**Who it is for**
- A university robotics laboratory that studies walking on rough ground. It builds, opens and repairs its own machines.
- It needs a six-legged, battery-powered walking robot that carries instruments across lawns, kerbs and paths.

**What it must do**
- Carry 30 kg on top, strapped or screwed down.
- Walk at up to 1 m/s and lift a foot 200 mm.
- Run for 1 hour on a charge, from 48 V, at a mean draw of 600 W.
- Report position and torque at every driven joint.
- Take 900 N upward on one foot in the standing posture.

**Size and mass**
- Pass an 850 mm doorway.
- Standing: at most 1.8 m long and 1.0 m high, with 300 mm free under the belly.
- At most 80 kg, so that four people can lift it.

**What it must mate with**
- Our lidar: 103 mm across, 87 mm high, with a 1/4-20 thread and two pin holes on an 88.9 mm circle. Its level view must clear the robot all round.
- Two forward-looking depth cameras, 90 × 25 × 25 mm, with two M3 threads 45 mm apart. One sits ahead of the front hips, one above the top.

**Safety and service**
- One stop button on the robot and one stop by radio.
- If power fails it must sink, not drop. It must rest switched off without loading its joints, and stand up again by itself.
- A side leg must come off with hand keys, without damage to the rest of the robot.

**Surroundings**
- Outdoors in dry weather, with grass and dust.

**Making**
- 5 robots a year.
- The maker is a precision machining and sheet-metal workshop.
- Special tooling is limited to jigs and simple moulds that it can make itself. Two technicians assemble.

## Design

**1. What one foot carries**

I aim at 60 kg, but the pieces add up to about 69 kg. I therefore size the legs for 100 kg with payload, or 981 N. The robot walks on three feet at a time, so the plan of the hips decides the worst foot.

**2. A hexagon of hips, not three pairs**

One hip stands on the centre line at each end (y = ±540 mm) and two on each side (x = ±230, y = ±270 mm).
- Standing on a tripod, the centre foot takes 34 %, or 337 N.
- With three pairs, the lone middle foot would take half. Then 491 N × 0.195 m of thigh reach = 96 N m, held for as long as it stands. That is above what I can rate a drive for.

The rear half is the front half turned through 180°, so all legs are alike.

**3. Motors and cables stay above the knee**

The thigh is 340 mm long, and the knee is 305 mm from the foot's centre. Each hip holds three drives: roll (±25°), pitch and knee. The knee drive works through a crank and pushrod that form a 115 × 340 mm parallelogram.

A drive at the knee would put about 2 kg at 0.34 m. That adds 2 × 0.34² = 0.23 kg m² to every swing, and leads a cable past the pitch joint. Here the cable loops only follow the roll.

| Case | Pitch | Knee drive |
|---|---|---|
| Standing, 337 N | × 0.195 m = 66 N m | × 0.170 m = 57 N m |
| 900 N on the foot | 176 N m | 153 N m |

When the body has moved 110 mm toward the centre foot from its standing place, that foot takes 47 % of the weight: 462 N × 0.214 m = 99 N m at the knee drive, briefly.

**4. One drive for all eighteen joints**

- **Motor and gear:** a frameless motor gives 1.25 N m lasting at 3000 rpm. Through an 80:1 strain wave set at 75 % efficiency that is 75 N m and 225°/s. A 50:1 set would give only 47 N m. The set's peak is 178 N m.
- **Output bearing:** the pitch drive has the worst one. With 900 N on the foot, that load and the rod's pull of 1.47 kN together push the thigh with 2.26 kN, 30 mm beside the bearing: 2.26 kN + 2 × 68 N m / 0.052 m = 4.9 kN, against the bearing's 10.6 kN.
- **Torque sensing:** a tube 69 mm outside and 66 mm inside holds the fixed gear ring. It sees 17 MPa at the peak, and its gauge wires never turn.
- **Angle sensing:** one magnetic disc sits on the motor shaft. A 4 mm rod brings the output's angle through the hollow shaft to a second disc under the same board.
- **Joints:** six M6 hold 190 N m at the output by friction, and eight M4 hold 250 N m at the mounting face.

**5. A hip that lets crank and thigh pass**

The pitch and knee drives face each other across the leg's plane. Two 9 mm cheeks carry them, joined by a notched yoke through which crank and thigh swing. The roll drive hangs in a milled mount whose shelf follows the barrel. I estimate 210 MPa at its root at peak torque, still to be tested. These pieces are 7075.

**6. Leg tubes and joints**

- **Thigh:** 45 × 41 mm carbon tube. 176 N m / 2,780 mm³ = 63 MPa at most.
- **Shank:** 30 × 25 mm carbon tube. 900 N × 0.163 m / 1,372 mm³ = 107 MPa at its upper end. It passes 45 mm outside the knee pin, so that the leg folds to 155° of bend.
- **Knee:** a 12 mm pin in two flanged PTFE-lined bushes, which also bear side load.
- **Rod:** needle bearings on hardened 8 mm pins.
- **Stops:** two ears on the thigh's hub stop the crank 2° beyond each end of the knee's range.
- **Foot:** a 50 mm rubber ball on an aluminium core.

**7. The frame carries the legs, the deck carries the load**

If the 2.5 mm deck carried an end leg alone, 900 N × 300 mm over its 198 mm³ section, where it narrows to 190 mm, would give 1,360 MPa. Two carbon tubes, 30 × 25 mm, see 126 MPa where they leave their nodes, 384 mm from the foot, even without help from the braced posts. Cross tubes carry the side legs in bonded brackets. Milled nodes join everything into one spine.

The deck has strap windows and eight M5 payload threads.

**8. Stopping and lying down**

The drives have no brakes, which would add length and mass eighteen times. Instead:
- The radio receiver and the stop button, in series, hold the main contactor.
- When enable or power is lost, transistors on the leg boards short the motors, so that the legs give way slowly.
- The robot settles on four rubber-tipped posts that reach past the battery. There its feet touch the ground without carrying it.

**9. Sensors, power and cables**

- A printed mast lifts the lidar's window to 811 mm. The higher camera ends at 802 mm.
- A twin-tube boom puts the other camera at y = 672 mm, while the front drives end at 592 mm.
- A 48 V, 15 Ah pack floats on foam in the belly pan.
- Each leg has one board with three bought amplifiers, screwed through thermal pads to the floor, which takes their heat.
- Motor leads and a screened feedback cable run side by side in each loop, which a releasable tie holds at its board.

**Making, at 5 robots a year**

- **Metal drive pieces (90 of each):** turned, most from 6061 and 7075, the motor shaft and encoder rod from steel. Seats that must run true are cut in one chucking.
- **Hip, leg and frame fittings:** milled or turned from plate and bar. Castings would need tooling that at most 80 pieces a year don't justify.
- **Tubes:** bought carbon. Spigots leave 0.2 mm on the diameter for glue. Seats round the unground outside of the cross tubes leave 0.4 mm and are filled through ports.
- **Sheet:** deck, floor and boom base are laser-cut flat. Walls, end panels and belly pan are 1.5 mm 5052, cut and bent.
- **Foot balls (30):** pressed in a simple mould that parts at the equator.
- **Mast and cable bridges:** printed.
- **Bought:** motors, reducers, bearings, amplifiers, computers, battery and sensors.

**Assembly and service**

1. Build each drive as a gear half and a motor half. Plug in the gauge lead and join them with six radial screws.
2. Bond thighs, rods and shanks on a flat plate, with ground pins through their bores.
3. Join the drives with cheeks and yoke, then pin on shank and rod.
4. Fit boards with the leads between them, posts, computers and walls to the floor.
5. Bond the spine on a flat plate and lower it on. Add the legs, plug in their cables and the computers', then add boom and deck.
6. Fit the mast and the deck's cables, then close the battery into the belly.

A side leg hangs on four M5, which a key reaches through the deck. Its plugs are at the leg board, behind a removable wall. The body must first stand on blocks, as a key reaches the wall's lower screws through the belly pan. The front centre leg also needs the boom off.

**Check against the brief**

- **30 kg payload:** met standing with the load centred, with 66 N m against 75 N m rated. All of it on one wing of the deck would ask 83 N m of a side leg's pitch drive, over the rating, so it must lie across both wings. At the end of a stride the knee drives see 82 N m at the side legs and 99 N m at the centre, over the rating and under the peak; their heating over a whole stride has to be worked out and tested.
- **1 m/s:** missed with the drawn step. The foot can swing at 3.93 rad/s × 0.532 m = 2.1 m/s, but a 220 mm stride leaves it 0.22 s. With 130 mm of lift, the pitch joint must turn 29° / 0.11 s = 264°/s in half of that, over the drive's 225°/s. A lower or longer step has to be worked out, then tested.
- **Foot lift of 200 mm:** met; 260 mm lies within the joint ranges.
- **1 hour:** 720 Wh / 600 W = 1.2 h. The draw itself is to be tested.
- **Position and torque at each joint:** met.
- **900 N on a foot:** not shown. In the standing posture 176 against the reducer's 178 N m leaves almost nothing, and the motor at its 21 A peak gives only 1.25 N m × 21 / 9 × 80 × 0.75 = 175 N m. A steeper thigh or a stronger drive is needed before release. With the foot further out it would exceed the peak. The glued joints' strength has to be worked out. The mount's root is to be tested.
- **Doorway:** met, 760 mm wide.
- **Length and height:** met, 1,611 and 876 mm.
- **Belly clearance:** met, 385 mm.
- **80 kg:** met at about 69 kg by estimate, though over my own aim of 60 kg.
- **Lidar and cameras:** met.
- **Two stops:** both are there, but they share one contactor, whose auxiliary contact also enables the amplifiers. If it welds, neither stops the robot, so the stop loop must also cut the enable directly. **Sinking without power:** to be tested.
- **Resting unloaded:** met; the posts reach 171.5 mm below the hips, the folded feet 171.1 mm. **Standing up again:** to be tested.
- **Side leg off with keys:** met. Common cable ties would have to be cut each time, so the three at its board are releasable ones, 4.8 mm wide, that open by hand. Whether they hold the loops while the robot walks is to be tested.
- **Dry weather, grass and dust:** seals, vent membranes and gaskets are fitted to the drives; to be tested. The trunk is open at its corners and cable windows, so its boards still need covers. Rain is not covered.
- **5 a year, own tooling:** met.

Two more dangers remain. The roll and pitch joints have no hard stops of their own. The controller must also keep the crank's hook away from the frame. If it fails, or if the legs swing limp while people lift the robot, a hand can be crushed. Before release, roll, pitch and crank each need fixed stops, the crank's short of the frame; their strength against a drive at full speed and their added mass have to be worked out. Stops don't save a hand that lies within the legs' normal travel, so hands must stay off the legs until the robot lies stopped, and straps must hold the legs to the body before people lift it. Six buckled webbing straps, 25 mm wide and 1.5 m long, are to come in the robot's box for that; the model doesn't list them yet. Each goes round a folded leg, over the hip's drives and round the frame: a side leg's round the sleeve of its hip bracket, an end leg's round a frame tube behind the saddles. A limp leg turns with about 3 N m, which the strap holds 52 mm above the pitch axis with 58 N. All six must come off again before the robot is switched on: a pitch drive at its peak would pull a forgotten one with 178 N m / 0.052 m = 3.4 kN, which can tear it or the frame. How far the strapped legs still sway is to be tested. The need for fixed stops is missed: the model doesn't have those for roll, pitch and crank.

design.py (build123d, millimetres) builds the pieces and their assembly, and ends with product, the parts list, where each made piece names the folder of its shop programs. Its other words: bodies: what moves as one, the first standing still; joins: how the copies of a body hold; joints: a tree, each at 0 in the pose drawn; loops: pins that close a linkage; couples: gears, screws, belts and cables; order: each copy with the way it comes from, and how far; show: about six seconds of the product at work; carries: the load of its use; yearly: how many are made in a year; spec: the ratings, loads, sizes and flows of such a product; drives: what moves each axis; tools: tool points with their payload; balances: it walks, flies, swims or balances; harnesses: wires and cables with their ends, holds and runs, cut to length; tolerances: datums, sizes and fits that matter, by piece. Part 1 of 5:

FILE: design.py
"""Hexapod walking research robot: six like legs on a hexagon, three strain wave drives at each hip. +y is forward, +x the robot's right."""
import math
from collections import defaultdict

from build123d import *


# ---- Screws and holes
PITCH = {2: 0.4, 2.5: 0.45, 3: 0.5, 4: 0.7, 5: 0.8, 6: 1, 8: 1.25}
CLEAR = {2: 2.2, 2.5: 2.9, 3: 3.4, 4: 4.5, 5: 5.5, 6: 6.6}
SHEET_CLEAR = {3: 3.6, 5: 5.8}
CAP_HEAD = {2: (3.8, 1.5), 3: (5.5, 2.5), 4: (7, 3), 5: (8.5, 4), 6: (10, 5), 6.35: (9.5, 4.8)}  # ISO 4762 and 1/4-20: head, key
BUTTON_HEAD = {2.5: (4.7, 1.5), 3: (5.7, 2), 4: (7.6, 2.5), 5: (9.5, 3), 8: (14, 5)}  # ISO 7380: head, key
COUNTERBORE = {2: 4.2, 4: 7.6, 6: 11}
CLINCH_HOLE, CLINCH_BODY = {3: 4.2, 5: 6.4}, {3: (6.3, 1.5), 5: (8.7, 2)}
SUNK_HEAD = {3: (6.72, 2), 4: (8.96, 2.5)}  # ISO 10642: head, key
HEAD_SINK = 0.15  # a countersunk head lies so far under the face
LEAD = 0.5  # lead-in chamfer
SLIP = 0.04  # play of a pilot, off the shaft
PRESS = 0.01  # interference of a ball bearing's seats, and of the registers that centre the reducer
REGISTER_PLAY = 0.01  # of the registers at which a drive is taken apart
GLUE_GAP = 0.2  # on the diameter of a bonded tube joint
INJECTED_GAP, GLUE_PORT_D = 0.4, 3.2  # round the unground outside of a tube: the seat slides on dry, is centred on three wires, and is filled through a port

# ---- Axes and links
END_HIP_Y, SIDE_HIP_X, SIDE_HIP_Y = 540, 230, 270
THIGH_L, THIGH_ANGLE = 340, -55  # angles in the leg's plane, from level outward, upward
CRANK_L, CRANK_ANGLE = 115, 60
SHANK_ANGLE, SHANK_OFFSET, ANKLE_X = -129, 45, 283  # the shank tube passes outside the knee pin
ANKLE_BEND, FOOT_REACH, FOOT_D = 40, 27, 50
ROLL_RANGE, PITCH_RANGE, KNEE_RANGE = (-25, 25), (-50, 60), (-86, 39)  # the controller's limits; the knee stands at 69 degrees of bend; at pitch 60 and knee -81 the robot lies on its skids
KNEE_STOPS, CRANK_LIMIT = (-88, 41), 50  # the crank meets the thigh's ears; the controller keeps pitch plus knee under the limit, where the hook nears the frame
OUTPUT_X, ROLL_OUTPUT_Y = 14, 66  # output faces, from the hip's centre


def polar(radius, angle):
    return Vector(radius * math.cos(math.radians(angle)), radius * math.sin(math.radians(angle)))


FOOT_CENTRE = Vector(ANKLE_X, SHANK_OFFSET) + polar(FOOT_REACH, -ANKLE_BEND)
HIP_Z = FOOT_D / 2 - (polar(THIGH_L, THIGH_ANGLE) + FOOT_CENTRE.rotate(Axis.Z, SHANK_ANGLE)).Y

# ---- Drive, outside: z runs from the output face to the back, the cables leave toward -y
DRIVE_D, DRIVE_L, SEAM_Z, BARREL_EDGE = 104, 114, 54, 2
NOSE_D, NOSE_Z, FACE_Z, FLANGE_Z, SKIRT_D = 72, 1, 19, 26.5, 99
MOUNT_PCD, MOUNT_N = 82, 8  # M4 12.9 at 4 N m, which hold 250 N m by friction
SLOT_Z, SLOT_L, SLOT_W = 31, 40, 7
RADIAL_Z, RADIAL_N = 42, 6
VENT_Z, VENT_D = 100, 5
VENT_PATCH, WINDOW_GASKET_H = (10, 0.3), 12  # a membrane closes each vent, and a ring of closed-cell foam both slots
END_PCD, END_ANGLES = 82, (60, 150, 240, 330)
BOSS_D, BOSS_Z, COVER_D, COVER_Z, COVER_DISH_D, COVER_DISH = 58, 130, 50, 134, 32, 0.5

# ---- Drive, inside
PILOT_D, PILOT_L, OUTPUT_D, OUTPUT_PCD, OUTPUT_N, OUTPUT_THREAD = 20, 3, 48, 36, 6, 10.5  # M6 12.9 at 14 N m, which hold 190 N m by friction
DOWEL_D, DOWEL_SEAT_D, DOWEL_CLEAR, DOWEL_L, DOWEL_IN, DOWEL_ANGLE, TUBE_DOWEL_ANGLE = 4, 3.98, 4.02, 12, 7, 90, 57  # ISO 8734
SEAL_D, SEAL_W, SEAL_Z = 58, 4, 2
ROLLER_BORE, ROLLER_D, ROLLER_W, ROLLER_PITCH, ROLLER_SIZE, ROLLER_Z = 40, 65, 10, 52, 3.8, 11  # crossed roller bearing
RING_SHOULDER_D, BEARING_SHIM = 55, (40.1, 50, 0.3)  # the disc seats on the hub; the shim under its skirt is picked to nip the inner ring by 0.01 to 0.02
RING_NUT_D, RING_NUT_PITCH, RING_NUT_T, RING_NUT_NOSE, SPANNER_HOLE = 67, 1, 5, 1, (3, 3)  # M67 x 1, clamps the outer ring
LOCK_Z, LOCK_ANGLE, LOCK_L, LOCK_THREAD = 23.7, -77, 8, 8.5  # the nut is laid in thread lock and drawn to 150 N m; a brass-tipped M3 on the underside then locks it
THREAD_RELIEF_D, THREAD_RELIEF_W, REGISTER_L = 67.4, 1.5, 2.5  # the torque tube sits flat in the housing's register
DISC_Z, DISC_T, HUB_FLOOR_Z, HUB_CORE_PITCHES = 25, 5, 4, 1.6  # the core holes from the hub's two ends must not meet
FLEX_Z, FLEX_D, FLEX_WALL, FLEX_BOSS_D, FLEX_BOSS_T, FLEX_PCD, FLEX_N, FLEX_THREAD = 31, 63, 0.8, 40, 5.3, 30, 8, 10.3  # size 25 cup set, eight M6
SPLINE_Z, SPLINE_D, SPLINE_W, SPLINE_BORE, SPLINE_PCD, SPLINE_N = 52.8, 85, 10, 63.6, 75, 8
WAVE_D, WAVE_HUB_D, WAVE_TOP, WAVE_BORE, WAVE_BALL_D, WAVE_BALL_PCD, SET_SCREW_Z = 61, 25, 68, 11, 4.4, 52, 65.6
KEY_SEAT, KEY_Z = 3, 60  # DIN 6885 A
SHIELD_D, SHIELD_BORE, SHIELD_Z, SHIELD_T, SHIELD_SEAT_D = 89.2, 85.2, 58.5, 0.8, 25  # a cup on the stator carrier, 6 mm clear of the flexspline, that shuts the gear's room
SHIELD_CORD, SHIELD_CORD_Z, SHIELD_GROOVE_D, SHIELD_GROOVE_W = 1.5, 60.5, 87.3, 2  # its O-ring seals round the circular spline
TUBE_FLANGE_D, TUBE_FLANGE_T, TUBE_BORE, TUBE_WEB_D, TUBE_RIM_D, TUBE_RIM_H = 90, 6, 66, 69, 87, 2  # torque tube
GAUGE_Z, GAUGE_W, GAUGE_T, GAUGE_ARC = 39.5, 8, 0.3, 120
BALL_BORE, BALL_D, BALL_W, BALL_INNER_D, BALL_OUTER_BORE, BALL_SHOULDER_D = 12, 24, 6, 15.8, 16.3, 21  # bearing 6901
FRONT_BEARING_Z, BACK_WALL_Z, SPRING_GAP, FLOATING_SEAT_D = 70.5, 111, 0.6, 24.01  # the front bearing, pressed in with retaining compound, locates the shaft; the back one slides under its spring
STATOR_D, STATOR_BORE, STACK_Z, STACK_L, WINDING_H, WINDING_D, WINDING_BORE, ROTOR_D, ROTOR_BORE = 70, 51, 83, 18, 5, 66, 53.6, 49.8, 40
CARRIER_D, CARRIER_BOSS_D, CARRIER_Z, CARRIER_WALL, CARRIER_FLANGE_D, CARRIER_FLANGE_T, LEAD_NOTCH_W = 74, 31, 69, 1.5, 90, 6, 13
CARRIER_LUG_W, CARRIER_LUG_H = 10, 3.5  # the flange is at its full thickness only at the screws
CUP_SPIGOT_Z, CUP_SPIGOT_BORE, CUP_RELIEF_Z, CUP_RELIEF_D, CUP_BORE, CUP_STEP, CUP_PILOT_L = 37.5, 92, 45.5, 96, 101.5, 2.5, 2
SHAFT_D, SHAFT_COLLAR_D, SHAFT_COLLAR_L, SHAFT_END_D, SHAFT_END_Z, SHAFT_BORES, SHAFT_STEP_Z = 14, 17, 3, 10, 120.4, (4.5, 6), 82
ROTOR_LIP_D, ROTOR_LIP_T, ROTOR_HOLLOW_D, ROTOR_HOLLOW_L, ROTOR_HOLE_D, ROTOR_HOLE_PCD, ROTOR_HOLE_N = 43, 2, 36, 12, 8, 26, 6
CHAMBER_D, CHAMBER_Z, ENCODER_Z, ENCODER_T, MOTOR_DISC_D, OUTPUT_DISC_D = 37, 118.8, 122.6, 1.5, 34, 18
ENCODER_ROD_D, ROD_SPIGOT_D, ROD_SEAT_D, ROD_SPIGOT_L, ROD_TOP, ROD_THREAD, ENCODER_SEAT_Z = 4, 3, 2.98, 9, 120.5, 5, 119.3
STEADY_D, STEADY_W, STEADY_INNER_D, STEADY_OUTER_BORE, STEADY_Z = 7, 2.5, 4.9, 5.2, 115.5  # bearing MR74 steadies the rod under its disc
DISC_HUB_D, DISC_SOCKET, DISC_WEB = 6, 2, 1  # of the output encoder disc
POLE_W, POLE_PAIRS, TRACK_PITCH = 1.5, (32, 16), 3.6  # iC-MU150 master tracks of the motor's and the output's disc
SENSOR_Z, SENSOR_D, BOARD_T, COVER_PCD, COVER_BORE, COVER_T, COVER_THREAD = 124, 49.5, 1.6, 43, 37, 2, 7
GAUGE_WAY_R, GAUGE_WAY_D = 21.5, 4  # the sensor wires pass outside the wall of the encoders' chamber
CABLE_NOTCH_W, PLUG_POCKET, FEEDBACK_Z = 5, (48, 18), 127.7
GRIP_Z, GRIP_HOLE_D, GRIP_BORE, GRIP_HEAD, GRIP_TAIL, GRIP_BARB_D = 102.8, 10, 5, (13, 5), 7, 11  # strain relief bush of the phase leads
DECK_GROMMET = (25, 19, 29, 2.5)  # hole, bore, flange, panel

# ---- Hip
RING_D, RING_T, RING_SINK = 92, 9, 4
LINK_GRIP = 7  # under the heads of the output screws
YOKE_W, YOKE_T, YOKE_GAP, YOKE_LIP_T, YOKE_DEPTH, YOKE_NOTCH_W, YOKE_WEB_H, YOKE_R = 65, 12, 80, 6, 40, 38, 52, 7
YOKE_SCREWS, YOKE_PIN = (31, 49), 40  # from the pitch axis
YOKE_PIN_D, YOKE_PIN_L, YOKE_PIN_THREAD = 5.01, 16, (3, 6)  # DIN 7979 D, 5 m6; it takes the shear of each lip
YOKE_PIN_SEAT_D, YOKE_PIN_CLEAR = 4.99, 5.02  # tight in the lip alone and sliding in the cheek, so that about 2 kN draw it
SHELF_W, SHELF_TOP, SHELF_T, SHELF_L, SHELF_SCREW_X, SHELF_SCREWS, SHELF_THREAD = 84, 62, 8, 59, 26, (13, 53), 9.5
MOUNT_SWELL, SWELL_RAMP, MOUNT_ROOT_R = 6, (-18, 2), 3  # the roll mount's plate thickens toward its shelf
RIB_H, RIB_FLAT, SHELF_NOTCH, SHELF_NOTCH_R = 7, 8, 36, 12  # the shelf's underside follows the barrel, which leaves a rib along each edge

# ---- Leg
LINK_GAP = 1  # from the leg's plane to each hub
ROOT_HUB_D, NECK_W, NECK_X, NECK_BACK, COLLAR_X, COLLAR_L = 70, 30, 36, 12, 60, 5
EAR_REACH, EAR_TIP, EAR_R, CRANK_RELIEF_D = 43, 2, 3.5, 80  # the knee's hard stops, on the thigh's hub
THIGH_D, THIGH_BORE, THIGH_SPIGOT, SPIGOT_BORE = 45, 41, 45, 36
FORK_L, FORK_TAPER, FORK_TIP_R, FORK_SLOT_W, FORK_SLOT_L, FORK_SLOT_R, FORK_HOLLOW_X = 92, 50, 13, 22.2, 32, 4, 38
KNEE_PIN_D, KNEE_PIN_L, KNEE_PIN_HEAD, KNEE_PIN_SINK_D, PIN_HEAD_T = 12, 36, 16, 17, 2.5
CRANK_HUB_D, CRANK_W, ROD_FORK_W, ROD_SLOT_W, CRANK_SLOT_L = 66, 24, 20, 11.2, 14
ROD_D, ROD_BORE, ROD_END_D, ROD_END_L, ROD_EYE_W, ROD_FLAT_L, ROD_SOCKET, ROD_SOCKET_D = 16, 12, 20, 72, 10, 32, 32, 16.25
ROD_PIN_D, ROD_PIN_HEAD, ROD_PIN_SINK_D, ROD_SHIM = 8, 11, 12, (8.1, 14, 0.5)
PIN_FIT, PIN_SHORT, PIN_RELIEF, KNEE_PIN_THREAD, ROD_PIN_THREAD = 0.01, 0.1, (0.5, 1.1), (8, 14), (5, 7.5)
BUSH_D, BUSH_L, BUSH_FLANGE_D, BUSH_FLANGE_T, BUSH_OVERSIZE = 14, 9, 20, 1, 0.05  # ISO 3547; bushes bear the side load on the foot
NEEDLE_SEAT_D = 11.98  # a drawn cup in light metal
LEVER_T, LEVER_W, LEVER_EDGE_R, LEVER_SLOT_L, ELBOW_X, ELBOW_R = 28, 26, 12, 24, -28, 30
LUG_R, LUG_T, LUG_RELIEF_R, LUG_FOOT, BLEND_R = 18, 20, 28, (2, 44), 7
SHANK_D, SHANK_BORE, SHANK_X, SHANK_SPIGOT = 30, 25, 66, 40
LEVER_HOLLOW_D, LEVER_HOLLOW_L, SPIGOT_ROOT_R, ANKLE_HOLLOW_D = 14, 110, 1, 19
ANKLE_L, ANKLE_SPIGOT, FOOT_COLLAR_D, FOOT_COLLAR_L, FOOT_CORE_D, FOOT_CORE_L, FOOT_GRIP = 22, 32, 28, 7, 22, 28, 10
HEEL_D = 19  # the heel tapers to the foot's collar, so that rubber meets a high step first

# ---- Frame
TUBE_D, TUBE_ID, TUBE_X, TUBE_Z = 30, 25, 68, HIP_Z + 90
FRAME_TUBE_L, CROSS_TUBE_L, PLUG_L, PLUG_T, PLUG_RINGS, PLUG_STEP = 276, 480, 8, 3, (20, 8), 1
NODE_L, NODE_T, NODE_DROP, NODE_R, NODE_SPIGOT, NODE_HOLLOW_D = 40, 40, 18, 3, 45, 16
DECK_Z, DECK_T = HIP_Z + 118, 2.5
DECK_TOP = DECK_Z + DECK_T
WING_X, WING_Y, TONGUE_X, TONGUE_Y, DECK_R, DECK_FLARE_R = 275, 195, 95, 335, 10, 70
WING_WINDOW, WING_WINDOW_X, PAYLOAD_GRID = (75, 150), 165, (70, 175)  # a load is strapped through the windows, or screwed to the four M5 round each
CLAMP_W, CLAMP_T, CLAMP_SCREW_X, CLAMP_SPLIT, CLAMP_BASE_H, CLAMP_THREAD = 46, 10, 19, 0.5, 24, 9
CAP_EAR_H, CAP_CROWN_W, CAP_SCREW_X = 22, 30, 9
CLAMP_YS, SADDLE_T, SADDLE_WAIST = (194, 295), 12, 17
KEY_HOLE_D, BATTERY_HOLE_D, TRIM_T = 6, 31, 1.5
BRACKET_W, BRACKET_L, BRACKET_WALL, BRACKET_RIB, BRACKET_FLOOR, BRACKET_SEAT_D = 90, 68, 7, 10, 5, TUBE_D + INJECTED_GAP
SLEEVE_D, SLEEVE_L = 36, 35  # with wall and rib, 55 mm of bond bear the leg's twist
WINDOW_W, WINDOW_H, WINDOW_XS, WINDOW_YS = 9, 38, (-25.5, -9.5, 24), (-16, 0, 16)
BRACKET_SCREWS = [(x, s * 30.5) for x in (-34, -17.5, 5, 34) for s in (-1, 1)] + [(41.5, -8), (41.5, 8)]
TRUNK_X, TRUNK_Y, TRUNK_H, FLOOR_T, FLOOR_TONGUE_X, FLOOR_END_Y = 115, 190, 237, 3, 76, 304
FLOOR_TOP = DECK_Z - TRUNK_H
SHEET_T, SHEET_R, SHEET_FLANGE, FLANGE_SCREW, PANEL_SHOULDER = 1.5, 1.5, 15, 10, 182
WALL_TOP_Y, WALL_SCREWS, WALL_TOP_SCREWS = 140, (-158, 0, 158), (-120, 0, 120)
STOP_AT, STOP_HOLE_D = (135, 128), 16.2  # on top of the deck, beyond the mast
CABLE_WINDOW, CABLE_WINDOW_H = (98, 20), 19
PANEL_X, PANEL_TOP_X, PANEL_SCREWS, PANEL_SLOT, PANEL_SLOT_H = 60, 43, (-30, 30), (72, 18), 200
POST_T, POST_W, POST_EDGE_R, BRACE_REACH, BRACE_H, BRACE_FOOT_H = 14, 16, 6, 73, 112, 12
PAN_DEPTH, PAN_GAP = 40, 0.5
SKID_AT, SKID_D, SKID_THREAD, SKID_BUFFER = (105, 177), 16, 10, (11, 20, 8)  # four posts carry the resting robot past the battery
BOOM_D, BOOM_BORE, BOOM_X, BOOM_Y, BOOM_L, BOOM_Z = 20, 16, 32, 350, 322, HIP_Z + 173
BOOM_POST_YS, BOOM_YOKE_Y, BOOM_PLATE_T, BOOM_PLATE_W, BOOM_CAP_H, BOOM_SCREW_X = (368, 439), 644, 8, 92, 14, 15
BOOM_BASE_Y, BOOM_BASE_END, BOOM_BASE_T, BOOM_FOOT_X, BOOM_WINDOW, BOOM_WINDOW_H = 336, 462, 4, 36, (26, 22), 17
CAMERA, CAMERA_SCREW_X, CAMERA_RISE, CAMERA_PLATE_H = (90, 25, 25), 22.5, 20, 44
MAST_D, MAST_H, MAST_WALL, MAST_ROOF, MAST_FOOT_D, MAST_FOOT_T, MAST_PCD = 100, 112, 4, 6.3, 132, 6, 116
MAST_WINDOW, MAST_WINDOW_H = (38, 64), 53
LIDAR_D, LIDAR_BANDS, LIDAR_PIN_PCD, LIDAR_THREAD, LIDAR_HOLE_D = 103, (22, 47, 18), 88.9, 6.35, 7.2  # 1/4-20 UNC and two pins
STALK_Y, STALK_W, STALK_H, STALK_HEAD, STALK_HOLE_D, STALK_HOLES, STALK_SCREW_X = 76, 26, 112, (58, 18), 12, (28, 48, 68, 88), 7

# ---- Electrics
LEG_BOARD, LEG_BOARD_HOLES, CHANNEL_PITCH, BOARD_RISE = (118, 52), (110, 43), 34, 12
SIDE_BOARD, END_BOARD_Y, TIE_Y, TIE_X = (28, 123), 214, 67, -5
MODULE, MODULE_HEADER, MODULE_Y, PAD_T = (30, 35, 11.5), (25, 32, 2.5), -7.5, 0.5
MODULE_SCREWS, MODULE_THREAD = [(-11, -13.5), (11, 13.5)], 6  # each amplifier is screwed to the floor by itself; its pins are soldered with the board on a like set of posts
BRIDGE_W, BRIDGE_T, BRIDGE_SPAN, TIE_SLOT, TIE_SLOT_PITCH = 9, 3, 94, (3, 5), 9
POWER_BOARD, POWER_BOARD_HOLES, POWER_BOARD_X = (140, 112), (131, 103), 16
LEG_OUTLETS = [(x, 30) for x in (-14, 8, 30)] + [(x, -30) for x in (30, 8, -14)]  # on the power board
CONTACTOR, CONTACTOR_AT, CONTACTOR_POLES, BOARD_HOLE_D = (30, 30, 29), (-39, 12), ((9, 8), (9, -8)), 3.2  # on the power board
BOARD_R, FEEDBACK_PLUG_Y = 2, 14
PHASE_NETS, BUS_NETS = ("U", "V", "W"), ("TX+", "TX-", "RX+", "RX-")
FEEDBACK_NETS = ("+5V", "GND", "DATA+", "DATA-", "CLOCK-", "CLOCK+", "TORQUE", "REF", "HEAT", "GND")  # the last way takes the screen's drain wire
GAUGE_NETS, THERMISTOR_NETS = ("+5V", "SIG-", "SIG+", "GND"), ("HEAT", "GND")
RECEIVER_NETS = ("LOOP", "GND", "LOOP", "STOP")  # supply, then contact
BATTERY, BATTERY_PORT_X, FOAM, FOAM_YS = (186, 370, 26), -78, (170, 20, 10), (32, 165)  # the pack floats between foam strips above and below
COMPUTER, COMPUTER_HOLES, COMPUTER_H = (110, 116, 48), (100, 100), 114
CONVERTER, CONVERTER_X, CONVERTER_HOLES, TAB_T = (38, 118, 22), 24, 132, 2
RADIO, RADIO_AT, RECEIVER, RECEIVER_AT, BOX_SCREW_Y = (56, 58, 38), (-246, -88), (56, 96, 34), (-246, 74), 22
RADIO_RIM_W, RADIO_RIM_T = 7, 8
TERMINAL = (20, 10, 12)
IMU, IMU_SCREW_Y = (42, 42, 24), 26
INTERFACE, INTERFACE_AT, INTERFACE_RISE = (50, 60), (-62, 104), 5
DECK_PORT = (18, 122)
LINK_AT, LINK_SOCKET_D, LINK_PLUG_D, LINK_PLUG_L = ((-8, -320), (30, -320)), 10, 15, 28
CHARGE_AT, CHARGE_SOCKET_D, CHARGE_CAP, SOCKET_L = (11, -320), 12, (15, 18), 12  # between the link plugs, so that the link is pulled for charging

# ---- Catalogue units
PARALLEL_KEY_B = 4  # width
PARALLEL_KEY_H = 4  # height
PARALLEL_KEY_L = 10  # length over the round ends
PARALLEL_KEY_CHAMFER = 0.2  # chamfer of the long edges
NEEDLE_BEARING_BORE = 8  # shaft diameter, inside the needles
NEEDLE_BEARING_OD = 12  # outside diameter, once pressed in
NEEDLE_BEARING_L = 10  # width
NEEDLE_BEARING_NEEDLE = 1.5  # needle diameter
NEEDLE_BEARING_N = 15  # needles
NEEDLE_BEARING_WALL = 0.5  # cup wall
HEXAGON_STANDOFF_MALE_M = 3  # both threads, major diameter
HEXAGON_STANDOFF_MALE_PITCH = 0.5  # thread pitch
HEXAGON_STANDOFF_MALE_L = BOARD_RISE  # length of the hexagon, the height that it gives
HEXAGON_STANDOFF_MALE_STUD = 6  # stud length
HEXAGON_STANDOFF_MALE_AF = 5.5  # width across flats
HEXAGON_STANDOFF_MALE_DEPTH = 6  # female thread depth

LOW, HIGH = (Align.CENTER, Align.CENTER, Align.MIN), (Align.CENTER, Align.CENTER, Align.MAX)
RING_Z = FACE_Z - RING_T
ROLLER_TOP = ROLLER_Z + ROLLER_W
RING_NUT_TOP = ROLLER_TOP + RING_NUT_T
MOUNT_Y = ROLL_OUTPUT_Y + RING_Z
CROSS_Y = SIDE_HIP_Y - MOUNT_Y - sum(SHELF_SCREWS) / 2
FRAME_TUBE_Y, SPINE_TUBE_L = CROSS_Y + NODE_L / 2, round(2 * CROSS_Y - NODE_L)
SADDLE_YS = [END_HIP_Y - MOUNT_Y - z for z in SHELF_SCREWS]
BRACKET_H = DECK_Z - HIP_Z - SHELF_TOP
TUBE_RISE = TUBE_Z - HIP_Z - SHELF_TOP
POST_H = TUBE_Z - CLAMP_BASE_H - FLOOR_TOP
CRANK_PIN = polar(CRANK_L, CRANK_ANGLE)
LEVER_PIN = polar(CRANK_L, CRANK_ANGLE - SHANK_ANGLE)
LEVER_ARM = Plane(LEVER_PIN, x_dir=Vector(ELBOW_X, SHANK_OFFSET) - LEVER_PIN)


# ======== Features that many pieces share
def broken(corners):
    """A turned outline of (diameter, z) or (diameter, z, chamfer) corners, as (radius, z) points."""
    points, out = [Vector(c[0] / 2, c[1]) for c in corners], []
    for k, corner in enumerate(corners):
        if len(corner) > 2:
            out += [points[k] + (other - points[k]).normalized() * corner[2] for other in (points[k - 1], points[(k + 1) % len(points)])]
        else:
            out.append(points[k])
    return [(p.X, p.Y) for p in out]


def half_section(corners, plane=Plane.XZ):
    with BuildSketch(plane) as section:
        with BuildLine():
            Polyline(*broken(corners), close=True)
        make_face()
    return section.sketch


def ring_section(bore, outside, z, width, edge=0):
    rim = (edge,) if edge else ()
    return half_section([(bore, z), (outside, z, *rim), (outside, z + width, *rim), (bore, z + width)])


def drilled(diameter, depth):
    Cylinder(diameter / 2, depth, align=HIGH, mode=Mode.SUBTRACT)


def tapped(size, depth, deeper=2):
    """A blind thread, with its core hole so many pitches deeper."""
    drilled(size, depth)
    drilled(size - PITCH[size], depth + deeper * PITCH[size])


def facing(point, way):
    return Plane(origin=point, z_dir=way).location


def radial(radius, z, angles):
    return [facing(polar(radius, a) + Vector(0, 0, z), polar(1, a)) for a in angles]


def around(count, start=0):
    return [start + k * 360 / count for k in range(count)]


def circle_of(pcd, z, angles):
    return [Pos(polar(pcd / 2, a) + Vector(0, 0, z)) for a in angles]


def corners_of(size, z=0):
    return [Pos(sx * size[0] / 2, sy * size[1] / 2, z) for sx in (-1, 1) for sy in (-1, 1)]


def nearest(shapes, *points):
    return [shapes.sort_by_distance(p)[0] for p in points]


def output_holes():
    """The pattern of a drive's output face: pilot, six M6 and a dowel."""
    Hole(PILOT_D / 2)
    with PolarLocations(OUTPUT_PCD / 2, OUTPUT_N):
        Hole(CLEAR[6] / 2)
    with Locations(polar(OUTPUT_PCD / 2, DOWEL_ANGLE)):
        Hole(DOWEL_CLEAR / 2)


def rims(part, diameter):
    return part.edges().filter_by(GeomType.CIRCLE).filter_by(lambda e: abs(2 * e.radius - diameter) < 0.001)


# ======== Drive: made pieces, all in the drive's coordinates
RING_NUT_Z, RING_NUT_CORE = ROLLER_TOP + RING_NUT_NOSE, RING_NUT_D - RING_NUT_PITCH
THREAD_RELIEF_Z = RING_NUT_Z - THREAD_RELIEF_W


def housing_outline(thread=RING_NUT_D):
    return [(SEAL_D, NOSE_Z, LEAD), (NOSE_D - SLIP, NOSE_Z, 1), (NOSE_D - SLIP, FACE_Z), (DRIVE_D, FACE_Z, 1), (DRIVE_D, SEAM_Z, LEAD), (SKIRT_D, SEAM_Z, LEAD), (SKIRT_D, FLANGE_Z + REGISTER_L),
            (TUBE_FLANGE_D, FLANGE_Z + REGISTER_L, 0.3), (TUBE_FLANGE_D, FLANGE_Z), (thread, FLANGE_Z, (RING_NUT_D - thread) / 2 + 0.2), (thread, THREAD_RELIEF_Z), (ROLLER_D, THREAD_RELIEF_Z, 0.3), (ROLLER_D, ROLLER_Z),
            (RING_SHOULDER_D, ROLLER_Z), (RING_SHOULDER_D, SEAL_Z + SEAL_W), (SEAL_D, SEAL_Z + SEAL_W)]


RING_NUT_OUTLINE = [(RING_SHOULDER_D, ROLLER_TOP), (ROLLER_D - LEAD, ROLLER_TOP), (ROLLER_D - LEAD, RING_NUT_Z), (RING_NUT_D, RING_NUT_Z, LEAD), (RING_NUT_D, RING_NUT_TOP, LEAD),
                    (RING_SHOULDER_D, RING_NUT_TOP)]
CUP_OUTLINE = [(CUP_SPIGOT_BORE, CUP_SPIGOT_Z, LEAD), (SKIRT_D - REGISTER_PLAY, CUP_SPIGOT_Z, LEAD), (SKIRT_D - REGISTER_PLAY, SEAM_Z), (DRIVE_D, SEAM_Z, LEAD), (DRIVE_D, DRIVE_L, BARREL_EDGE),
               (BOSS_D, DRIVE_L), (BOSS_D, BOSS_Z, 1), (COVER_D, BOSS_Z, LEAD), (COVER_D, SENSOR_Z), (CHAMBER_D, SENSOR_Z), (CHAMBER_D, CHAMBER_Z), (BALL_SHOULDER_D, CHAMBER_Z),
               (BALL_SHOULDER_D, BACK_WALL_Z + BALL_W + SPRING_GAP), (FLOATING_SEAT_D, BACK_WALL_Z + BALL_W + SPRING_GAP), (FLOATING_SEAT_D, BACK_WALL_Z, LEAD), (CARRIER_FLANGE_D, BACK_WALL_Z),
               (CARRIER_FLANGE_D, BACK_WALL_Z - CUP_PILOT_L, LEAD), (CUP_BORE, BACK_WALL_Z - CUP_PILOT_L), (CUP_BORE, SEAM_Z + CUP_STEP), (CUP_RELIEF_D, SEAM_Z + CUP_STEP),
               (CUP_RELIEF_D, CUP_RELIEF_Z), (CUP_SPIGOT_BORE, CUP_RELIEF_Z)]
CARRIER_FLOOR = FRONT_BEARING_Z + BALL_W
CARRIER_OUTLINE = [(BALL_SHOULDER_D, CARRIER_Z), (SHIELD_SEAT_D, CARRIER_Z), (SHIELD_SEAT_D, CARRIER_Z + SHIELD_T), (CARRIER_BOSS_D, CARRIER_Z + SHIELD_T), (CARRIER_BOSS_D, CARRIER_FLOOR - CARRIER_WALL),
                   (CARRIER_D, CARRIER_FLOOR - CARRIER_WALL, 1), (CARRIER_D, BACK_WALL_Z - CARRIER_FLANGE_T), (CARRIER_FLANGE_D + PRESS, BACK_WALL_Z - CARRIER_FLANGE_T, LEAD),
                   (CARRIER_FLANGE_D + PRESS, BACK_WALL_Z, LEAD), (STATOR_D + 0.05, BACK_WALL_Z, LEAD), (STATOR_D + 0.05, STACK_Z), (WINDING_D + 2, STACK_Z), (WINDING_D + 2, CARRIER_FLOOR),
                   (BALL_D - PRESS, CARRIER_FLOOR, LEAD), (BALL_D - PRESS, FRONT_BEARING_Z), (BALL_SHOULDER_D, FRONT_BEARING_Z)]
SHIELD_OUTLINE = [(SHIELD_BORE, SHIELD_Z, 0.3), (SHIELD_D, SHIELD_Z, LEAD), (SHIELD_D, CARRIER_Z + SHIELD_T, LEAD), (SHIELD_SEAT_D + SLIP, CARRIER_Z + SHIELD_T),
                  (SHIELD_SEAT_D + SLIP, CARRIER_Z), (SHIELD_BORE, CARRIER_Z)]
SHIELD_PORT = radial(SHIELD_D / 2, SET_SCREW_Z, [0])  # a key reaches the wave generator's set screw here; a second set screw then plugs the hole
COVER_OUTLINE = [(COVER_BORE, SENSOR_Z + BOARD_T), (COVER_D - 0.2, SENSOR_Z + BOARD_T, LEAD), (COVER_D - 0.2, COVER_Z, LEAD), (COVER_DISH_D, COVER_Z), (COVER_DISH_D, COVER_Z - COVER_DISH),
                 (0, COVER_Z - COVER_DISH), (0, COVER_Z - COVER_T), (COVER_BORE, COVER_Z - COVER_T)]
TORQUE_TUBE_OUTLINE = [(TUBE_BORE, FLANGE_Z), (TUBE_FLANGE_D + PRESS, FLANGE_Z, LEAD), (TUBE_FLANGE_D + PRESS, FLANGE_Z + TUBE_FLANGE_T), (TUBE_WEB_D, FLANGE_Z + TUBE_FLANGE_T),
                       (TUBE_WEB_D, SPLINE_Z - TUBE_FLANGE_T), (TUBE_RIM_D, SPLINE_Z - TUBE_FLANGE_T), (TUBE_RIM_D, SPLINE_Z + TUBE_RIM_H), (SPLINE_D, SPLINE_Z + TUBE_RIM_H, 0.3),
                       (SPLINE_D, SPLINE_Z), (TUBE_BORE, SPLINE_Z, LEAD)]
DISC_SKIRT_Z = ROLLER_TOP + BEARING_SHIM[2]
OUTPUT_HUB_OUTLINE = [(0, -PILOT_L), (PILOT_D - SLIP, -PILOT_L, LEAD), (PILOT_D - SLIP, 0), (OUTPUT_D, 0, LEAD), (OUTPUT_D, ROLLER_Z, LEAD), (ROLLER_BORE, ROLLER_Z), (ROLLER_BORE, DISC_Z, LEAD),
                      (PILOT_D, DISC_Z, LEAD), (PILOT_D, HUB_FLOOR_Z), (0, HUB_FLOOR_Z)]
DISC_END = FLEX_Z + FLEX_BOSS_T - LEAD
DISC_PILOT_D = PILOT_D - REGISTER_PLAY
OUTPUT_DISC_OUTLINE = [(ROD_SEAT_D, DISC_Z), (ROLLER_BORE, DISC_Z), (ROLLER_BORE, DISC_SKIRT_Z, LEAD), (OUTPUT_D, DISC_SKIRT_Z, LEAD), (OUTPUT_D, DISC_Z + DISC_T, LEAD),
                       (FLEX_BOSS_D, DISC_Z + DISC_T), (FLEX_BOSS_D, FLEX_Z, LEAD), (DISC_PILOT_D, FLEX_Z), (DISC_PILOT_D, DISC_END, LEAD), (ROD_SEAT_D, DISC_END)]
ROTOR_HUB_Z, JOURNAL_D = STACK_Z - ROTOR_LIP_T, BALL_BORE + PRESS
SHAFT_OUTLINE = [(SHAFT_BORES[0], SPLINE_Z), (WAVE_BORE - 0.01, SPLINE_Z, LEAD), (WAVE_BORE - 0.01, WAVE_TOP), (JOURNAL_D, WAVE_TOP), (JOURNAL_D, CARRIER_FLOOR), (SHAFT_D, CARRIER_FLOOR),
                 (SHAFT_D, ROTOR_HUB_Z - SHAFT_COLLAR_L), (SHAFT_COLLAR_D, ROTOR_HUB_Z - SHAFT_COLLAR_L, LEAD), (SHAFT_COLLAR_D, ROTOR_HUB_Z), (SHAFT_D - SLIP, ROTOR_HUB_Z),
                 (SHAFT_D - SLIP, BACK_WALL_Z, 0.3), (JOURNAL_D, BACK_WALL_Z), (JOURNAL_D, ENCODER_SEAT_Z, 0.3), (SHAFT_END_D - SLIP, ENCODER_SEAT_Z), (SHAFT_END_D - SLIP, SHAFT_END_Z, 0.3),
                 (STEADY_D - PRESS, SHAFT_END_Z, 0.3), (STEADY_D - PRESS, STEADY_Z), (SHAFT_BORES[1], STEADY_Z), (SHAFT_BORES[1], SHAFT_STEP_Z + 0.27), (SHAFT_BORES[0], SHAFT_STEP_Z)]
ENCODER_ROD_OUTLINE = [(0, DISC_END - ROD_SPIGOT_L), (ROD_SPIGOT_D, DISC_END - ROD_SPIGOT_L, 0.3), (ROD_SPIGOT_D, DISC_END), (ENCODER_ROD_D, DISC_END), (ENCODER_ROD_D, ROD_TOP, 0.3), (0, ROD_TOP)]
STACK_TOP = STACK_Z + STACK_L
ROTOR_HUB_OUTLINE = [(SHAFT_D, ROTOR_HUB_Z, LEAD), (ROTOR_LIP_D, ROTOR_HUB_Z, LEAD), (ROTOR_LIP_D, STACK_Z), (ROTOR_BORE - SLIP, STACK_Z), (ROTOR_BORE - SLIP, STACK_TOP, LEAD),
                     (ROTOR_HOLLOW_D, STACK_TOP), (ROTOR_HOLLOW_D, STACK_TOP - ROTOR_HOLLOW_L), (SHAFT_D, STACK_TOP - ROTOR_HOLLOW_L)]
LEAD_NOTCH_Z, CABLE_NOTCH_Z, PLUG_POCKET_Z = STACK_TOP - 1, SENSOR_Z + 1, BOSS_Z + 1
CARRIER_LUG_Z, LOCK_MOUTH_R = BACK_WALL_Z - CARRIER_FLANGE_T, RING_NUT_D / 2 + LOCK_THREAD
MOUNT_ANGLES, TUBE_SCREW_ANGLES = around(MOUNT_N, 180 / MOUNT_N), around(MOUNT_N)
TUBE_DOWEL = polar(MOUNT_PCD / 2, TUBE_DOWEL_ANGLE)
SPLINE_ANGLES = around(SPLINE_N, 180 / SPLINE_N)


def make_drive_housing():
    with BuildPart() as housing:
        revolve(half_section(housing_outline()), Axis.Z)
        revolve(ring_section(RING_NUT_CORE, THREAD_RELIEF_D, THREAD_RELIEF_Z, THREAD_RELIEF_W), Axis.Z, mode=Mode.SUBTRACT)
        with Locations(circle_of(MOUNT_PCD, FACE_Z, MOUNT_ANGLES)):
            Hole(4 / 2)
        with Locations([p * Rot(180, 0, 0) for p in circle_of(MOUNT_PCD, FACE_Z, TUBE_SCREW_ANGLES)]):
            CounterBoreHole(CLEAR[4] / 2, COUNTERBORE[4] / 2, RING_SINK + 0.3)
        with Locations(TUBE_DOWEL):
            Hole(DOWEL_SEAT_D / 2)
        with Locations(radial(DRIVE_D / 2, LOCK_Z, [LOCK_ANGLE])):  # for the ring nut's lock screw
            CounterBoreHole(3 / 2, CLEAR[3] / 2, DRIVE_D / 2 - LOCK_MOUTH_R, (DRIVE_D - ROLLER_D) / 2)
        with BuildSketch(Plane.YZ):  # windows onto the torque tube's flange
            with Locations((0, SLOT_Z)):
                SlotOverall(SLOT_L, SLOT_W)
        extrude(amount=DRIVE_D, both=True, mode=Mode.SUBTRACT)
        with Locations(radial(DRIVE_D / 2, RADIAL_Z, around(RADIAL_N))):
            CounterSinkHole(CLEAR[3] / 2, SUNK_HEAD[3][0] / 2 + HEAD_SINK, DRIVE_D - SKIRT_D, 90)
    return housing.part


def make_ring_nut():
    with BuildPart() as nut:
        revolve(half_section(RING_NUT_OUTLINE), Axis.Z)
        with Locations(circle_of((RING_SHOULDER_D + RING_NUT_CORE) / 2, RING_NUT_TOP, around(4))):  # for a pin spanner
            drilled(*SPANNER_HOLE)
    return nut.part


def make_motor_cup():
    with BuildPart() as cup:
        revolve(half_section(CUP_OUTLINE), Axis.Z)
        with Locations(circle_of(END_PCD, DRIVE_L, END_ANGLES)):
            Hole(CLEAR[4] / 2)
        with Locations(circle_of(COVER_PCD, SENSOR_Z, around(2))):
            tapped(2.5, COVER_THREAD)
        with Locations((0, GAUGE_WAY_R)):
            Hole(GAUGE_WAY_D / 2)
        with Locations((0, -BOSS_D / 2, CABLE_NOTCH_Z)):
            Box(CABLE_NOTCH_W, BOSS_D - CHAMBER_D, BOSS_Z - SENSOR_Z, align=LOW, mode=Mode.SUBTRACT)
        with Locations(radial(DRIVE_D / 2, RADIAL_Z, around(RADIAL_N))):
            drilled(3, DRIVE_D - CUP_SPIGOT_BORE)
        with Locations(radial(DRIVE_D / 2, VENT_Z, around(2))):
            drilled(VENT_D, DRIVE_D - CUP_BORE)
        with Locations(radial(DRIVE_D / 2, GRIP_Z, [-90])):
            drilled(GRIP_HOLE_D, DRIVE_D - CUP_BORE)
    return cup.part


def make_stator_carrier():
    with BuildPart() as carrier:
        revolve(half_section(CARRIER_OUTLINE), Axis.Z)
        with BuildSketch(mode=Mode.PRIVATE) as lugs:
            Circle(CARRIER_D / 2 + LEAD)
            with PolarLocations(END_PCD / 2, len(END_ANGLES), END_ANGLES[0]):
                Rectangle(2 * CARRIER_LUG_W, CARRIER_LUG_W)
            fillet(lugs.vertices().sort_by_distance((0, 0, 0))[:2 * len(END_ANGLES)], BLEND_R)
        with BuildSketch(Plane.XY.offset(CARRIER_LUG_Z)):
            Circle(CUP_SPIGOT_BORE / 2)
            add(lugs.sketch, mode=Mode.SUBTRACT)
        extrude(amount=CARRIER_LUG_H, mode=Mode.SUBTRACT)
        with Locations(circle_of(END_PCD, BACK_WALL_Z, END_ANGLES)):
            Hole(4 / 2)
        with Locations((0, 0, LEAD_NOTCH_Z)):  # ways for the phase leads and the sensor wires
            Box(LEAD_NOTCH_W, DRIVE_D, STACK_L, align=LOW, mode=Mode.SUBTRACT)
    return carrier.part


def make_encoder_cover():
    with BuildPart() as cover:
        revolve(half_section(COVER_OUTLINE), Axis.Z)
        with Locations(circle_of(COVER_PCD, COVER_Z, around(2))):
            Hole(CLEAR[2.5] / 2)
        with BuildSketch(Plane.XY.offset(PLUG_POCKET_Z)):  # room for both plugs, inside a closed rim
            SlotOverall(*PLUG_POCKET, rotation=90)
        extrude(amount=SENSOR_Z - BOSS_Z, mode=Mode.SUBTRACT)
        with Locations((0, -COVER_D / 2, BOSS_Z)):
            Box(CABLE_NOTCH_W, BOSS_D - COVER_D, BOSS_Z - SENSOR_Z, align=HIGH, mode=Mode.SUBTRACT)
    return cover.part


def make_torque_tube():
    with BuildPart() as tube:
        revolve(half_section(TORQUE_TUBE_OUTLINE), Axis.Z)
        with Locations(circle_of(SPLINE_PCD, SPLINE_Z, SPLINE_ANGLES), circle_of(MOUNT_PCD, FLANGE_Z + TUBE_FLANGE_T, TUBE_SCREW_ANGLES)):
            drilled(4, TUBE_FLANGE_T)
        with Locations(TUBE_DOWEL + Vector(0, 0, FLANGE_Z + TUBE_FLANGE_T)):
            drilled(DOWEL_CLEAR, TUBE_FLANGE_T)
    return tube.part


def make_output_hub():
    with BuildPart() as hub:
        revolve(half_section(OUTPUT_HUB_OUTLINE), Axis.Z)
        with Locations(circle_of(FLEX_PCD, DISC_Z, around(FLEX_N, 180 / FLEX_N))):
            tapped(6, FLEX_THREAD, HUB_CORE_PITCHES)
        with Locations([p * Rot(180, 0, 0) for p in circle_of(OUTPUT_PCD, 0, around(OUTPUT_N))]):
            tapped(6, OUTPUT_THREAD, HUB_CORE_PITCHES)
        with Locations(facing(polar(OUTPUT_PCD / 2, DOWEL_ANGLE), (0, 0, -1))):
            drilled(DOWEL_SEAT_D, DOWEL_IN)
    return hub.part


def make_output_disc():
    with BuildPart() as disc:
        revolve(half_section(OUTPUT_DISC_OUTLINE), Axis.Z)
        with PolarLocations(FLEX_PCD / 2, FLEX_N, 180 / FLEX_N):
            Hole(CLEAR[6] / 2)
    return disc.part


def make_grease_shield():
    with BuildPart() as shield:
        revolve(half_section(SHIELD_OUTLINE), Axis.Z)
        revolve(ring_section(SPLINE_D, SHIELD_GROOVE_D, SHIELD_CORD_Z - SHIELD_GROOVE_W / 2, SHIELD_GROOVE_W), Axis.Z, mode=Mode.SUBTRACT)
        with Locations(SHIELD_PORT):
            drilled(4, SHIELD_D - SHIELD_BORE)
    return shield.part


def make_window_gasket():
    with BuildPart() as gasket:
        Cylinder(SKIRT_D / 2, WINDOW_GASKET_H, align=LOW)
        Hole(TUBE_FLANGE_D / 2 - LEAD)
    return gasket.part


def make_motor_shaft():
    with BuildPart() as shaft:
        revolve(half_section(SHAFT_OUTLINE), Axis.Z)
        with BuildSketch(Plane.ZX.offset(KEY_SEAT)):
            with Locations((KEY_Z, 0)):
                SlotOverall(PARALLEL_KEY_L, PARALLEL_KEY_B)
        extrude(amount=PARALLEL_KEY_B, mode=Mode.SUBTRACT)
    return shaft.part


def make_rotor_hub():
    with BuildPart() as hub:
        revolve(half_section(ROTOR_HUB_OUTLINE), Axis.Z)
        with Locations(circle_of(ROTOR_HOLE_PCD, STACK_Z, around(ROTOR_HOLE_N))):
            Hole(ROTOR_HOLE_D / 2)
    return hub.part


def make_encoder_rod():
    with BuildPart() as rod:
        revolve(half_section(ENCODER_ROD_OUTLINE), Axis.Z)
        with Locations((0, 0, ROD_TOP)):
            tapped(2, ROD_THREAD)
    return rod.part


def make_sensor_board():
    with BuildPart() as board:
        Cylinder(SENSOR_D / 2, BOARD_T, align=LOW)
        with PolarLocations(COVER_PCD / 2, 2):
            Hole(2.7 / 2)
        with BuildSketch():  # the sensor wires come up through this notch
            SlotCenterPoint((0, SENSOR_D / 2), (0, GAUGE_WAY_R), GAUGE_WAY_D)
        extrude(amount=BOARD_T, mode=Mode.SUBTRACT)
    return board.part


# ======== Hip
def ring_holes(part, swell=0):
    """A drive's mounting face on z = RING_T: its pilot and eight sunk M4."""
    Hole(NOSE_D / 2)
    chamfer(rims(part, NOSE_D).sort_by(Axis.Z)[-1], LEAD)
    with Locations([p * Rot(180, 0, 0) for p in circle_of(MOUNT_PCD, -swell, MOUNT_ANGLES)]):
        CounterBoreHole(CLEAR[4] / 2, COUNTERBORE[4] / 2, RING_SINK + swell)


CRADLE_R = SHELF_TOP - SHELF_T
RIB_Y = CRADLE_R - RIB_H


def make_roll_mount():
    with BuildPart() as mount:
        with BuildSketch() as plate:
            with Locations((0, (DRIVE_D - RING_D) / 2)):
                Circle(DRIVE_D / 2)
            Rectangle(SHELF_W, SHELF_TOP, align=(Align.CENTER, Align.MIN))
            fillet(nearest(plate.vertices(), (SHELF_W / 2, SHELF_TOP / 2), (-SHELF_W / 2, SHELF_TOP / 2)), 3 * BLEND_R)
        extrude(amount=SHELF_L)
        extrude(plate.sketch, amount=-MOUNT_SWELL)
        with BuildPart(mode=Mode.SUBTRACT) as room:  # for the barrel
            with BuildSketch(Plane.XY.offset(RING_T)):
                Circle(CRADLE_R)
                with Locations((0, RIB_Y)):
                    Rectangle(2 * DRIVE_D, 2 * DRIVE_D, align=(Align.CENTER, Align.MAX))
            extrude(amount=SHELF_L)
            fillet(room.edges().group_by(Axis.Z)[0], MOUNT_ROOT_R)
        with BuildSketch(Plane.YZ) as tapers:  # ribs and plate taper with their load
            Polygon((RIB_Y, RING_T + RIB_FLAT), (CRADLE_R + LEAD, SHELF_L), (RIB_Y, SHELF_L), align=None)
            Polygon((-CRADLE_R, -MOUNT_SWELL), (SWELL_RAMP[1], -MOUNT_SWELL), (SWELL_RAMP[0], 0), (-CRADLE_R, 0), align=None)
            fillet(nearest(tapers.vertices(), (SWELL_RAMP[0], 0)), 3 * BLEND_R)
        extrude(amount=DRIVE_D, both=True, mode=Mode.SUBTRACT)
        with BuildSketch(Plane.XZ):
            with Locations((0, SHELF_L)):
                RectangleRounded(SHELF_NOTCH, 2 * SHELF_NOTCH, SHELF_NOTCH_R)
        extrude(amount=-SHELF_TOP, mode=Mode.SUBTRACT)
        ring_holes(mount, MOUNT_SWELL)
        near, far = ([facing((s * SHELF_SCREW_X, SHELF_TOP, z), (0, 1, 0)) for s in (-1, 1)] for z in SHELF_SCREWS)
        with Locations(near):  # blind, so that they leave the root whole
            tapped(5, SHELF_THREAD)
        with Locations(far):
            drilled(5, SHELF_T + RIB_H)
    return mount.part


CHEEK_X = OUTPUT_X + RING_Z + RING_T / 2

def make_hip_yoke():
    with BuildPart() as yoke:
        with BuildSketch():
            Rectangle(YOKE_W, YOKE_GAP + 2 * YOKE_LIP_T)
            with GridLocations(0, YOKE_WEB_H + YOKE_GAP, 1, 2):  # crank and thigh swing through
                RectangleRounded(YOKE_NOTCH_W, YOKE_GAP, YOKE_R, mode=Mode.SUBTRACT)
        extrude(amount=YOKE_DEPTH)
        with Locations((0, 0, YOKE_T)):
            Box(YOKE_W, YOKE_GAP, YOKE_DEPTH, align=LOW, mode=Mode.SUBTRACT)
        output_holes()
        chamfer(rims(yoke, PILOT_D).sort_by(Axis.Z)[0], LEAD)
        with Locations(circle_of(OUTPUT_PCD, YOKE_T, around(OUTPUT_N))):
            drilled(COUNTERBORE[6], YOKE_T - LINK_GRIP)
        for diameter, stations in ((CLEAR[4], YOKE_SCREWS), (YOKE_PIN_SEAT_D, [YOKE_PIN])):
            with Locations([facing((s * CHEEK_X, 0, ROLL_OUTPUT_Y - u), (0, 1, 0)) for s in (-1, 1) for u in stations]):
                Hole(diameter / 2)
    return yoke.part


def make_hip_cheek():
    tail, half = ROLL_OUTPUT_Y - YOKE_T, (YOKE_GAP - SLIP) / 2
    with BuildPart() as cheek:
        with BuildSketch() as plate:
            Circle(RING_D / 2)
            Rectangle(tail, 2 * half, align=(Align.MAX, Align.CENTER))
            fillet(nearest(plate.vertices(), (-RING_D / 4, half), (-RING_D / 4, -half)), BLEND_R)
            chamfer(plate.vertices().group_by(Axis.X)[0], 1)
        extrude(amount=RING_T)
        ring_holes(cheek)
        with Locations([facing((-u, s * half, RING_T / 2), (0, s, 0)) for s in (-1, 1) for u in YOKE_SCREWS]):
            tapped(4, 11.5)
        with Locations([facing((-YOKE_PIN, s * half, RING_T / 2), (0, s, 0)) for s in (-1, 1)]):
            drilled(YOKE_PIN_CLEAR, YOKE_PIN_L - YOKE_LIP_T + 1)
    return cheek.part


# ======== Leg: z = 0 is the leg's plane
ALONG_X = Plane(origin=(0, 0, 0), x_dir=(0, 1, 0), z_dir=(0, 0, -1))  # half sections turned about x
THIGH_TUBE_X = COLLAR_X + COLLAR_L
ROOT_FLOOR_X = THIGH_TUBE_X + 2
ROOT_OUTLINE = [(0, COLLAR_X), (THIGH_D, COLLAR_X), (THIGH_D, THIGH_TUBE_X), (THIGH_BORE - GLUE_GAP, THIGH_TUBE_X), (THIGH_BORE - GLUE_GAP, THIGH_TUBE_X + THIGH_SPIGOT, LEAD),
                (SPIGOT_BORE, THIGH_TUBE_X + THIGH_SPIGOT), (SPIGOT_BORE, ROOT_FLOOR_X), (0, ROOT_FLOOR_X)]
FORK_OUTLINE = [(SPIGOT_BORE, -FORK_L - THIGH_SPIGOT), (THIGH_BORE - GLUE_GAP, -FORK_L - THIGH_SPIGOT, LEAD), (THIGH_BORE - GLUE_GAP, -FORK_L), (THIGH_D, -FORK_L), (THIGH_D, FORK_TIP_R + 1),
                (0, FORK_TIP_R + 1), (0, -FORK_HOLLOW_X), (SPIGOT_BORE, -FORK_HOLLOW_X)]
ROD_END_OUTLINE = [(0, -ROD_END_D / 2 - 1), (ROD_END_D, -ROD_END_D / 2 - 1), (ROD_END_D, ROD_END_L, LEAD), (ROD_SOCKET_D, ROD_END_L), (ROD_SOCKET_D, ROD_END_L - ROD_SOCKET), (0, ROD_END_L - ROD_SOCKET)]
ANKLE_OUTLINE = [(ANKLE_HOLLOW_D, -ANKLE_L - ANKLE_SPIGOT), (SHANK_BORE - GLUE_GAP, -ANKLE_L - ANKLE_SPIGOT, LEAD), (SHANK_BORE - GLUE_GAP, -ANKLE_L), (SHANK_D, -ANKLE_L), (SHANK_D, 0),
                 (HEEL_D, SHANK_D / 2), (0, SHANK_D / 2), (0, -ANKLE_L), (ANKLE_HOLLOW_D, -ANKLE_L)]
FOOT_CORE_END = FOOT_COLLAR_L + FOOT_CORE_L
FOOT_CORE_OUTLINE = [(CLEAR[6], 0), (FOOT_COLLAR_D, 0, LEAD), (FOOT_COLLAR_D, FOOT_COLLAR_L), (FOOT_CORE_D, FOOT_COLLAR_L), (FOOT_CORE_D, FOOT_CORE_END, 3), (COUNTERBORE[6], FOOT_CORE_END),
                     (COUNTERBORE[6], FOOT_GRIP), (CLEAR[6], FOOT_GRIP)]


def pin_outline(diameter, grip, head):
    shank, neck = diameter - PIN_FIT, diameter - PIN_FIT - PIN_RELIEF[0]
    return [(0, PIN_SHORT - grip), (shank, PIN_SHORT - grip, LEAD), (shank, -PIN_RELIEF[1]), (neck, -PIN_RELIEF[1]), (neck, 0), (head, 0), (head, PIN_HEAD_T, LEAD), (0, PIN_HEAD_T)]


def stop_ear(knee, side):
    """The corners of the ear that the crank's arm meets at this knee angle: root of its face, tip, and its back, which runs into the hub."""
    hub, half = ROOT_HUB_D / 2, CRANK_W / 2
    tip = Vector(EAR_REACH, half + EAR_TIP)
    back = polar(hub, math.degrees(math.atan2(tip.Y, tip.X) + math.acos(hub / tip.length)))
    corners = [(math.sqrt(hub ** 2 - half ** 2), half), (EAR_REACH, half), (tip.X, tip.Y), (back.X, back.Y)]
    return [Vector(x, side * y).rotate(Axis.Z, 90 - THIGH_ANGLE + knee) for x, y in corners]


EARS = [stop_ear(knee, side) for knee, side in zip(KNEE_STOPS, (-1, 1))]


def make_thigh_root():
    with BuildPart() as root:
        with BuildSketch(Plane.XY.offset(-NECK_BACK)) as plate:
            Circle(ROOT_HUB_D / 2)
            Rectangle(COLLAR_X, NECK_W, align=(Align.MIN, Align.CENTER))
            with Locations((COLLAR_X, 0)):
                Rectangle(COLLAR_L / 2, THIGH_D + 2, align=(Align.MIN, Align.CENTER))
            for ear in (EARS[0][::-1], EARS[1]):
                Polygon((0, 0), *ear, align=None)
            fillet(nearest(plate.vertices(), *[ear[0] for ear in EARS]), EAR_R)
            fillet(nearest(plate.vertices(), *[(x, s * NECK_W / 2) for x in (ROOT_HUB_D / 2, COLLAR_X) for s in (-1, 1)]), BLEND_R)
        extrude(amount=OUTPUT_X + NECK_BACK)
        with Locations((NECK_X, 0, LINK_GAP)):  # room for the crank's hub
            Box(2 * ROOT_HUB_D, 2 * ROOT_HUB_D, THIGH_D, align=(Align.MAX, Align.CENTER, Align.MAX), mode=Mode.SUBTRACT)
        flare = [(THIGH_D, COLLAR_X - BLEND_R), (ROOT_HUB_D, COLLAR_X - BLEND_R), (ROOT_HUB_D, THIGH_TUBE_X), (THIGH_D, THIGH_TUBE_X)]
        revolve(half_section(flare, ALONG_X), Axis.X, mode=Mode.SUBTRACT)
        revolve(half_section(ROOT_OUTLINE, ALONG_X), Axis.X)
        output_holes()
        chamfer(rims(root, PILOT_D).sort_by(Axis.Z)[-1], LEAD)
        with Locations(circle_of(OUTPUT_PCD, OUTPUT_X - LINK_GRIP, around(OUTPUT_N))):
            drilled(COUNTERBORE[6], LINK_GRIP)
    return root.part


def make_knee_fork():
    with BuildPart() as fork:
        revolve(half_section(FORK_OUTLINE, ALONG_X), Axis.X)
        with BuildSketch() as side:  # the ears taper to the pin
            flank = Vector(-FORK_TAPER, THIGH_D / 2 + LEAD)
            touch = polar(FORK_TIP_R, math.degrees(math.atan2(flank.Y, flank.X) - math.acos(FORK_TIP_R / flank.length)))
            with BuildLine():
                Polyline(touch, flank, (-2 * FORK_L, flank.Y), (-2 * FORK_L, -flank.Y), (flank.X, -flank.Y), (touch.X, -touch.Y))
                ThreePointArc((touch.X, -touch.Y), (FORK_TIP_R, 0), touch)
            make_face()
        extrude(amount=THIGH_D, both=True, mode=Mode.INTERSECT)
        with BuildSketch(Plane.XZ):
            RectangleRounded(2 * FORK_SLOT_L, FORK_SLOT_W, FORK_SLOT_R)
        extrude(amount=THIGH_D, both=True, mode=Mode.SUBTRACT)
        Hole(KNEE_PIN_D / 2)
        with Locations([facing((0, 0, s * THIGH_D), (0, 0, s)) for s in (-1, 1)]):
            drilled(KNEE_PIN_SINK_D, THIGH_D - KNEE_PIN_L / 2)
    return fork.part
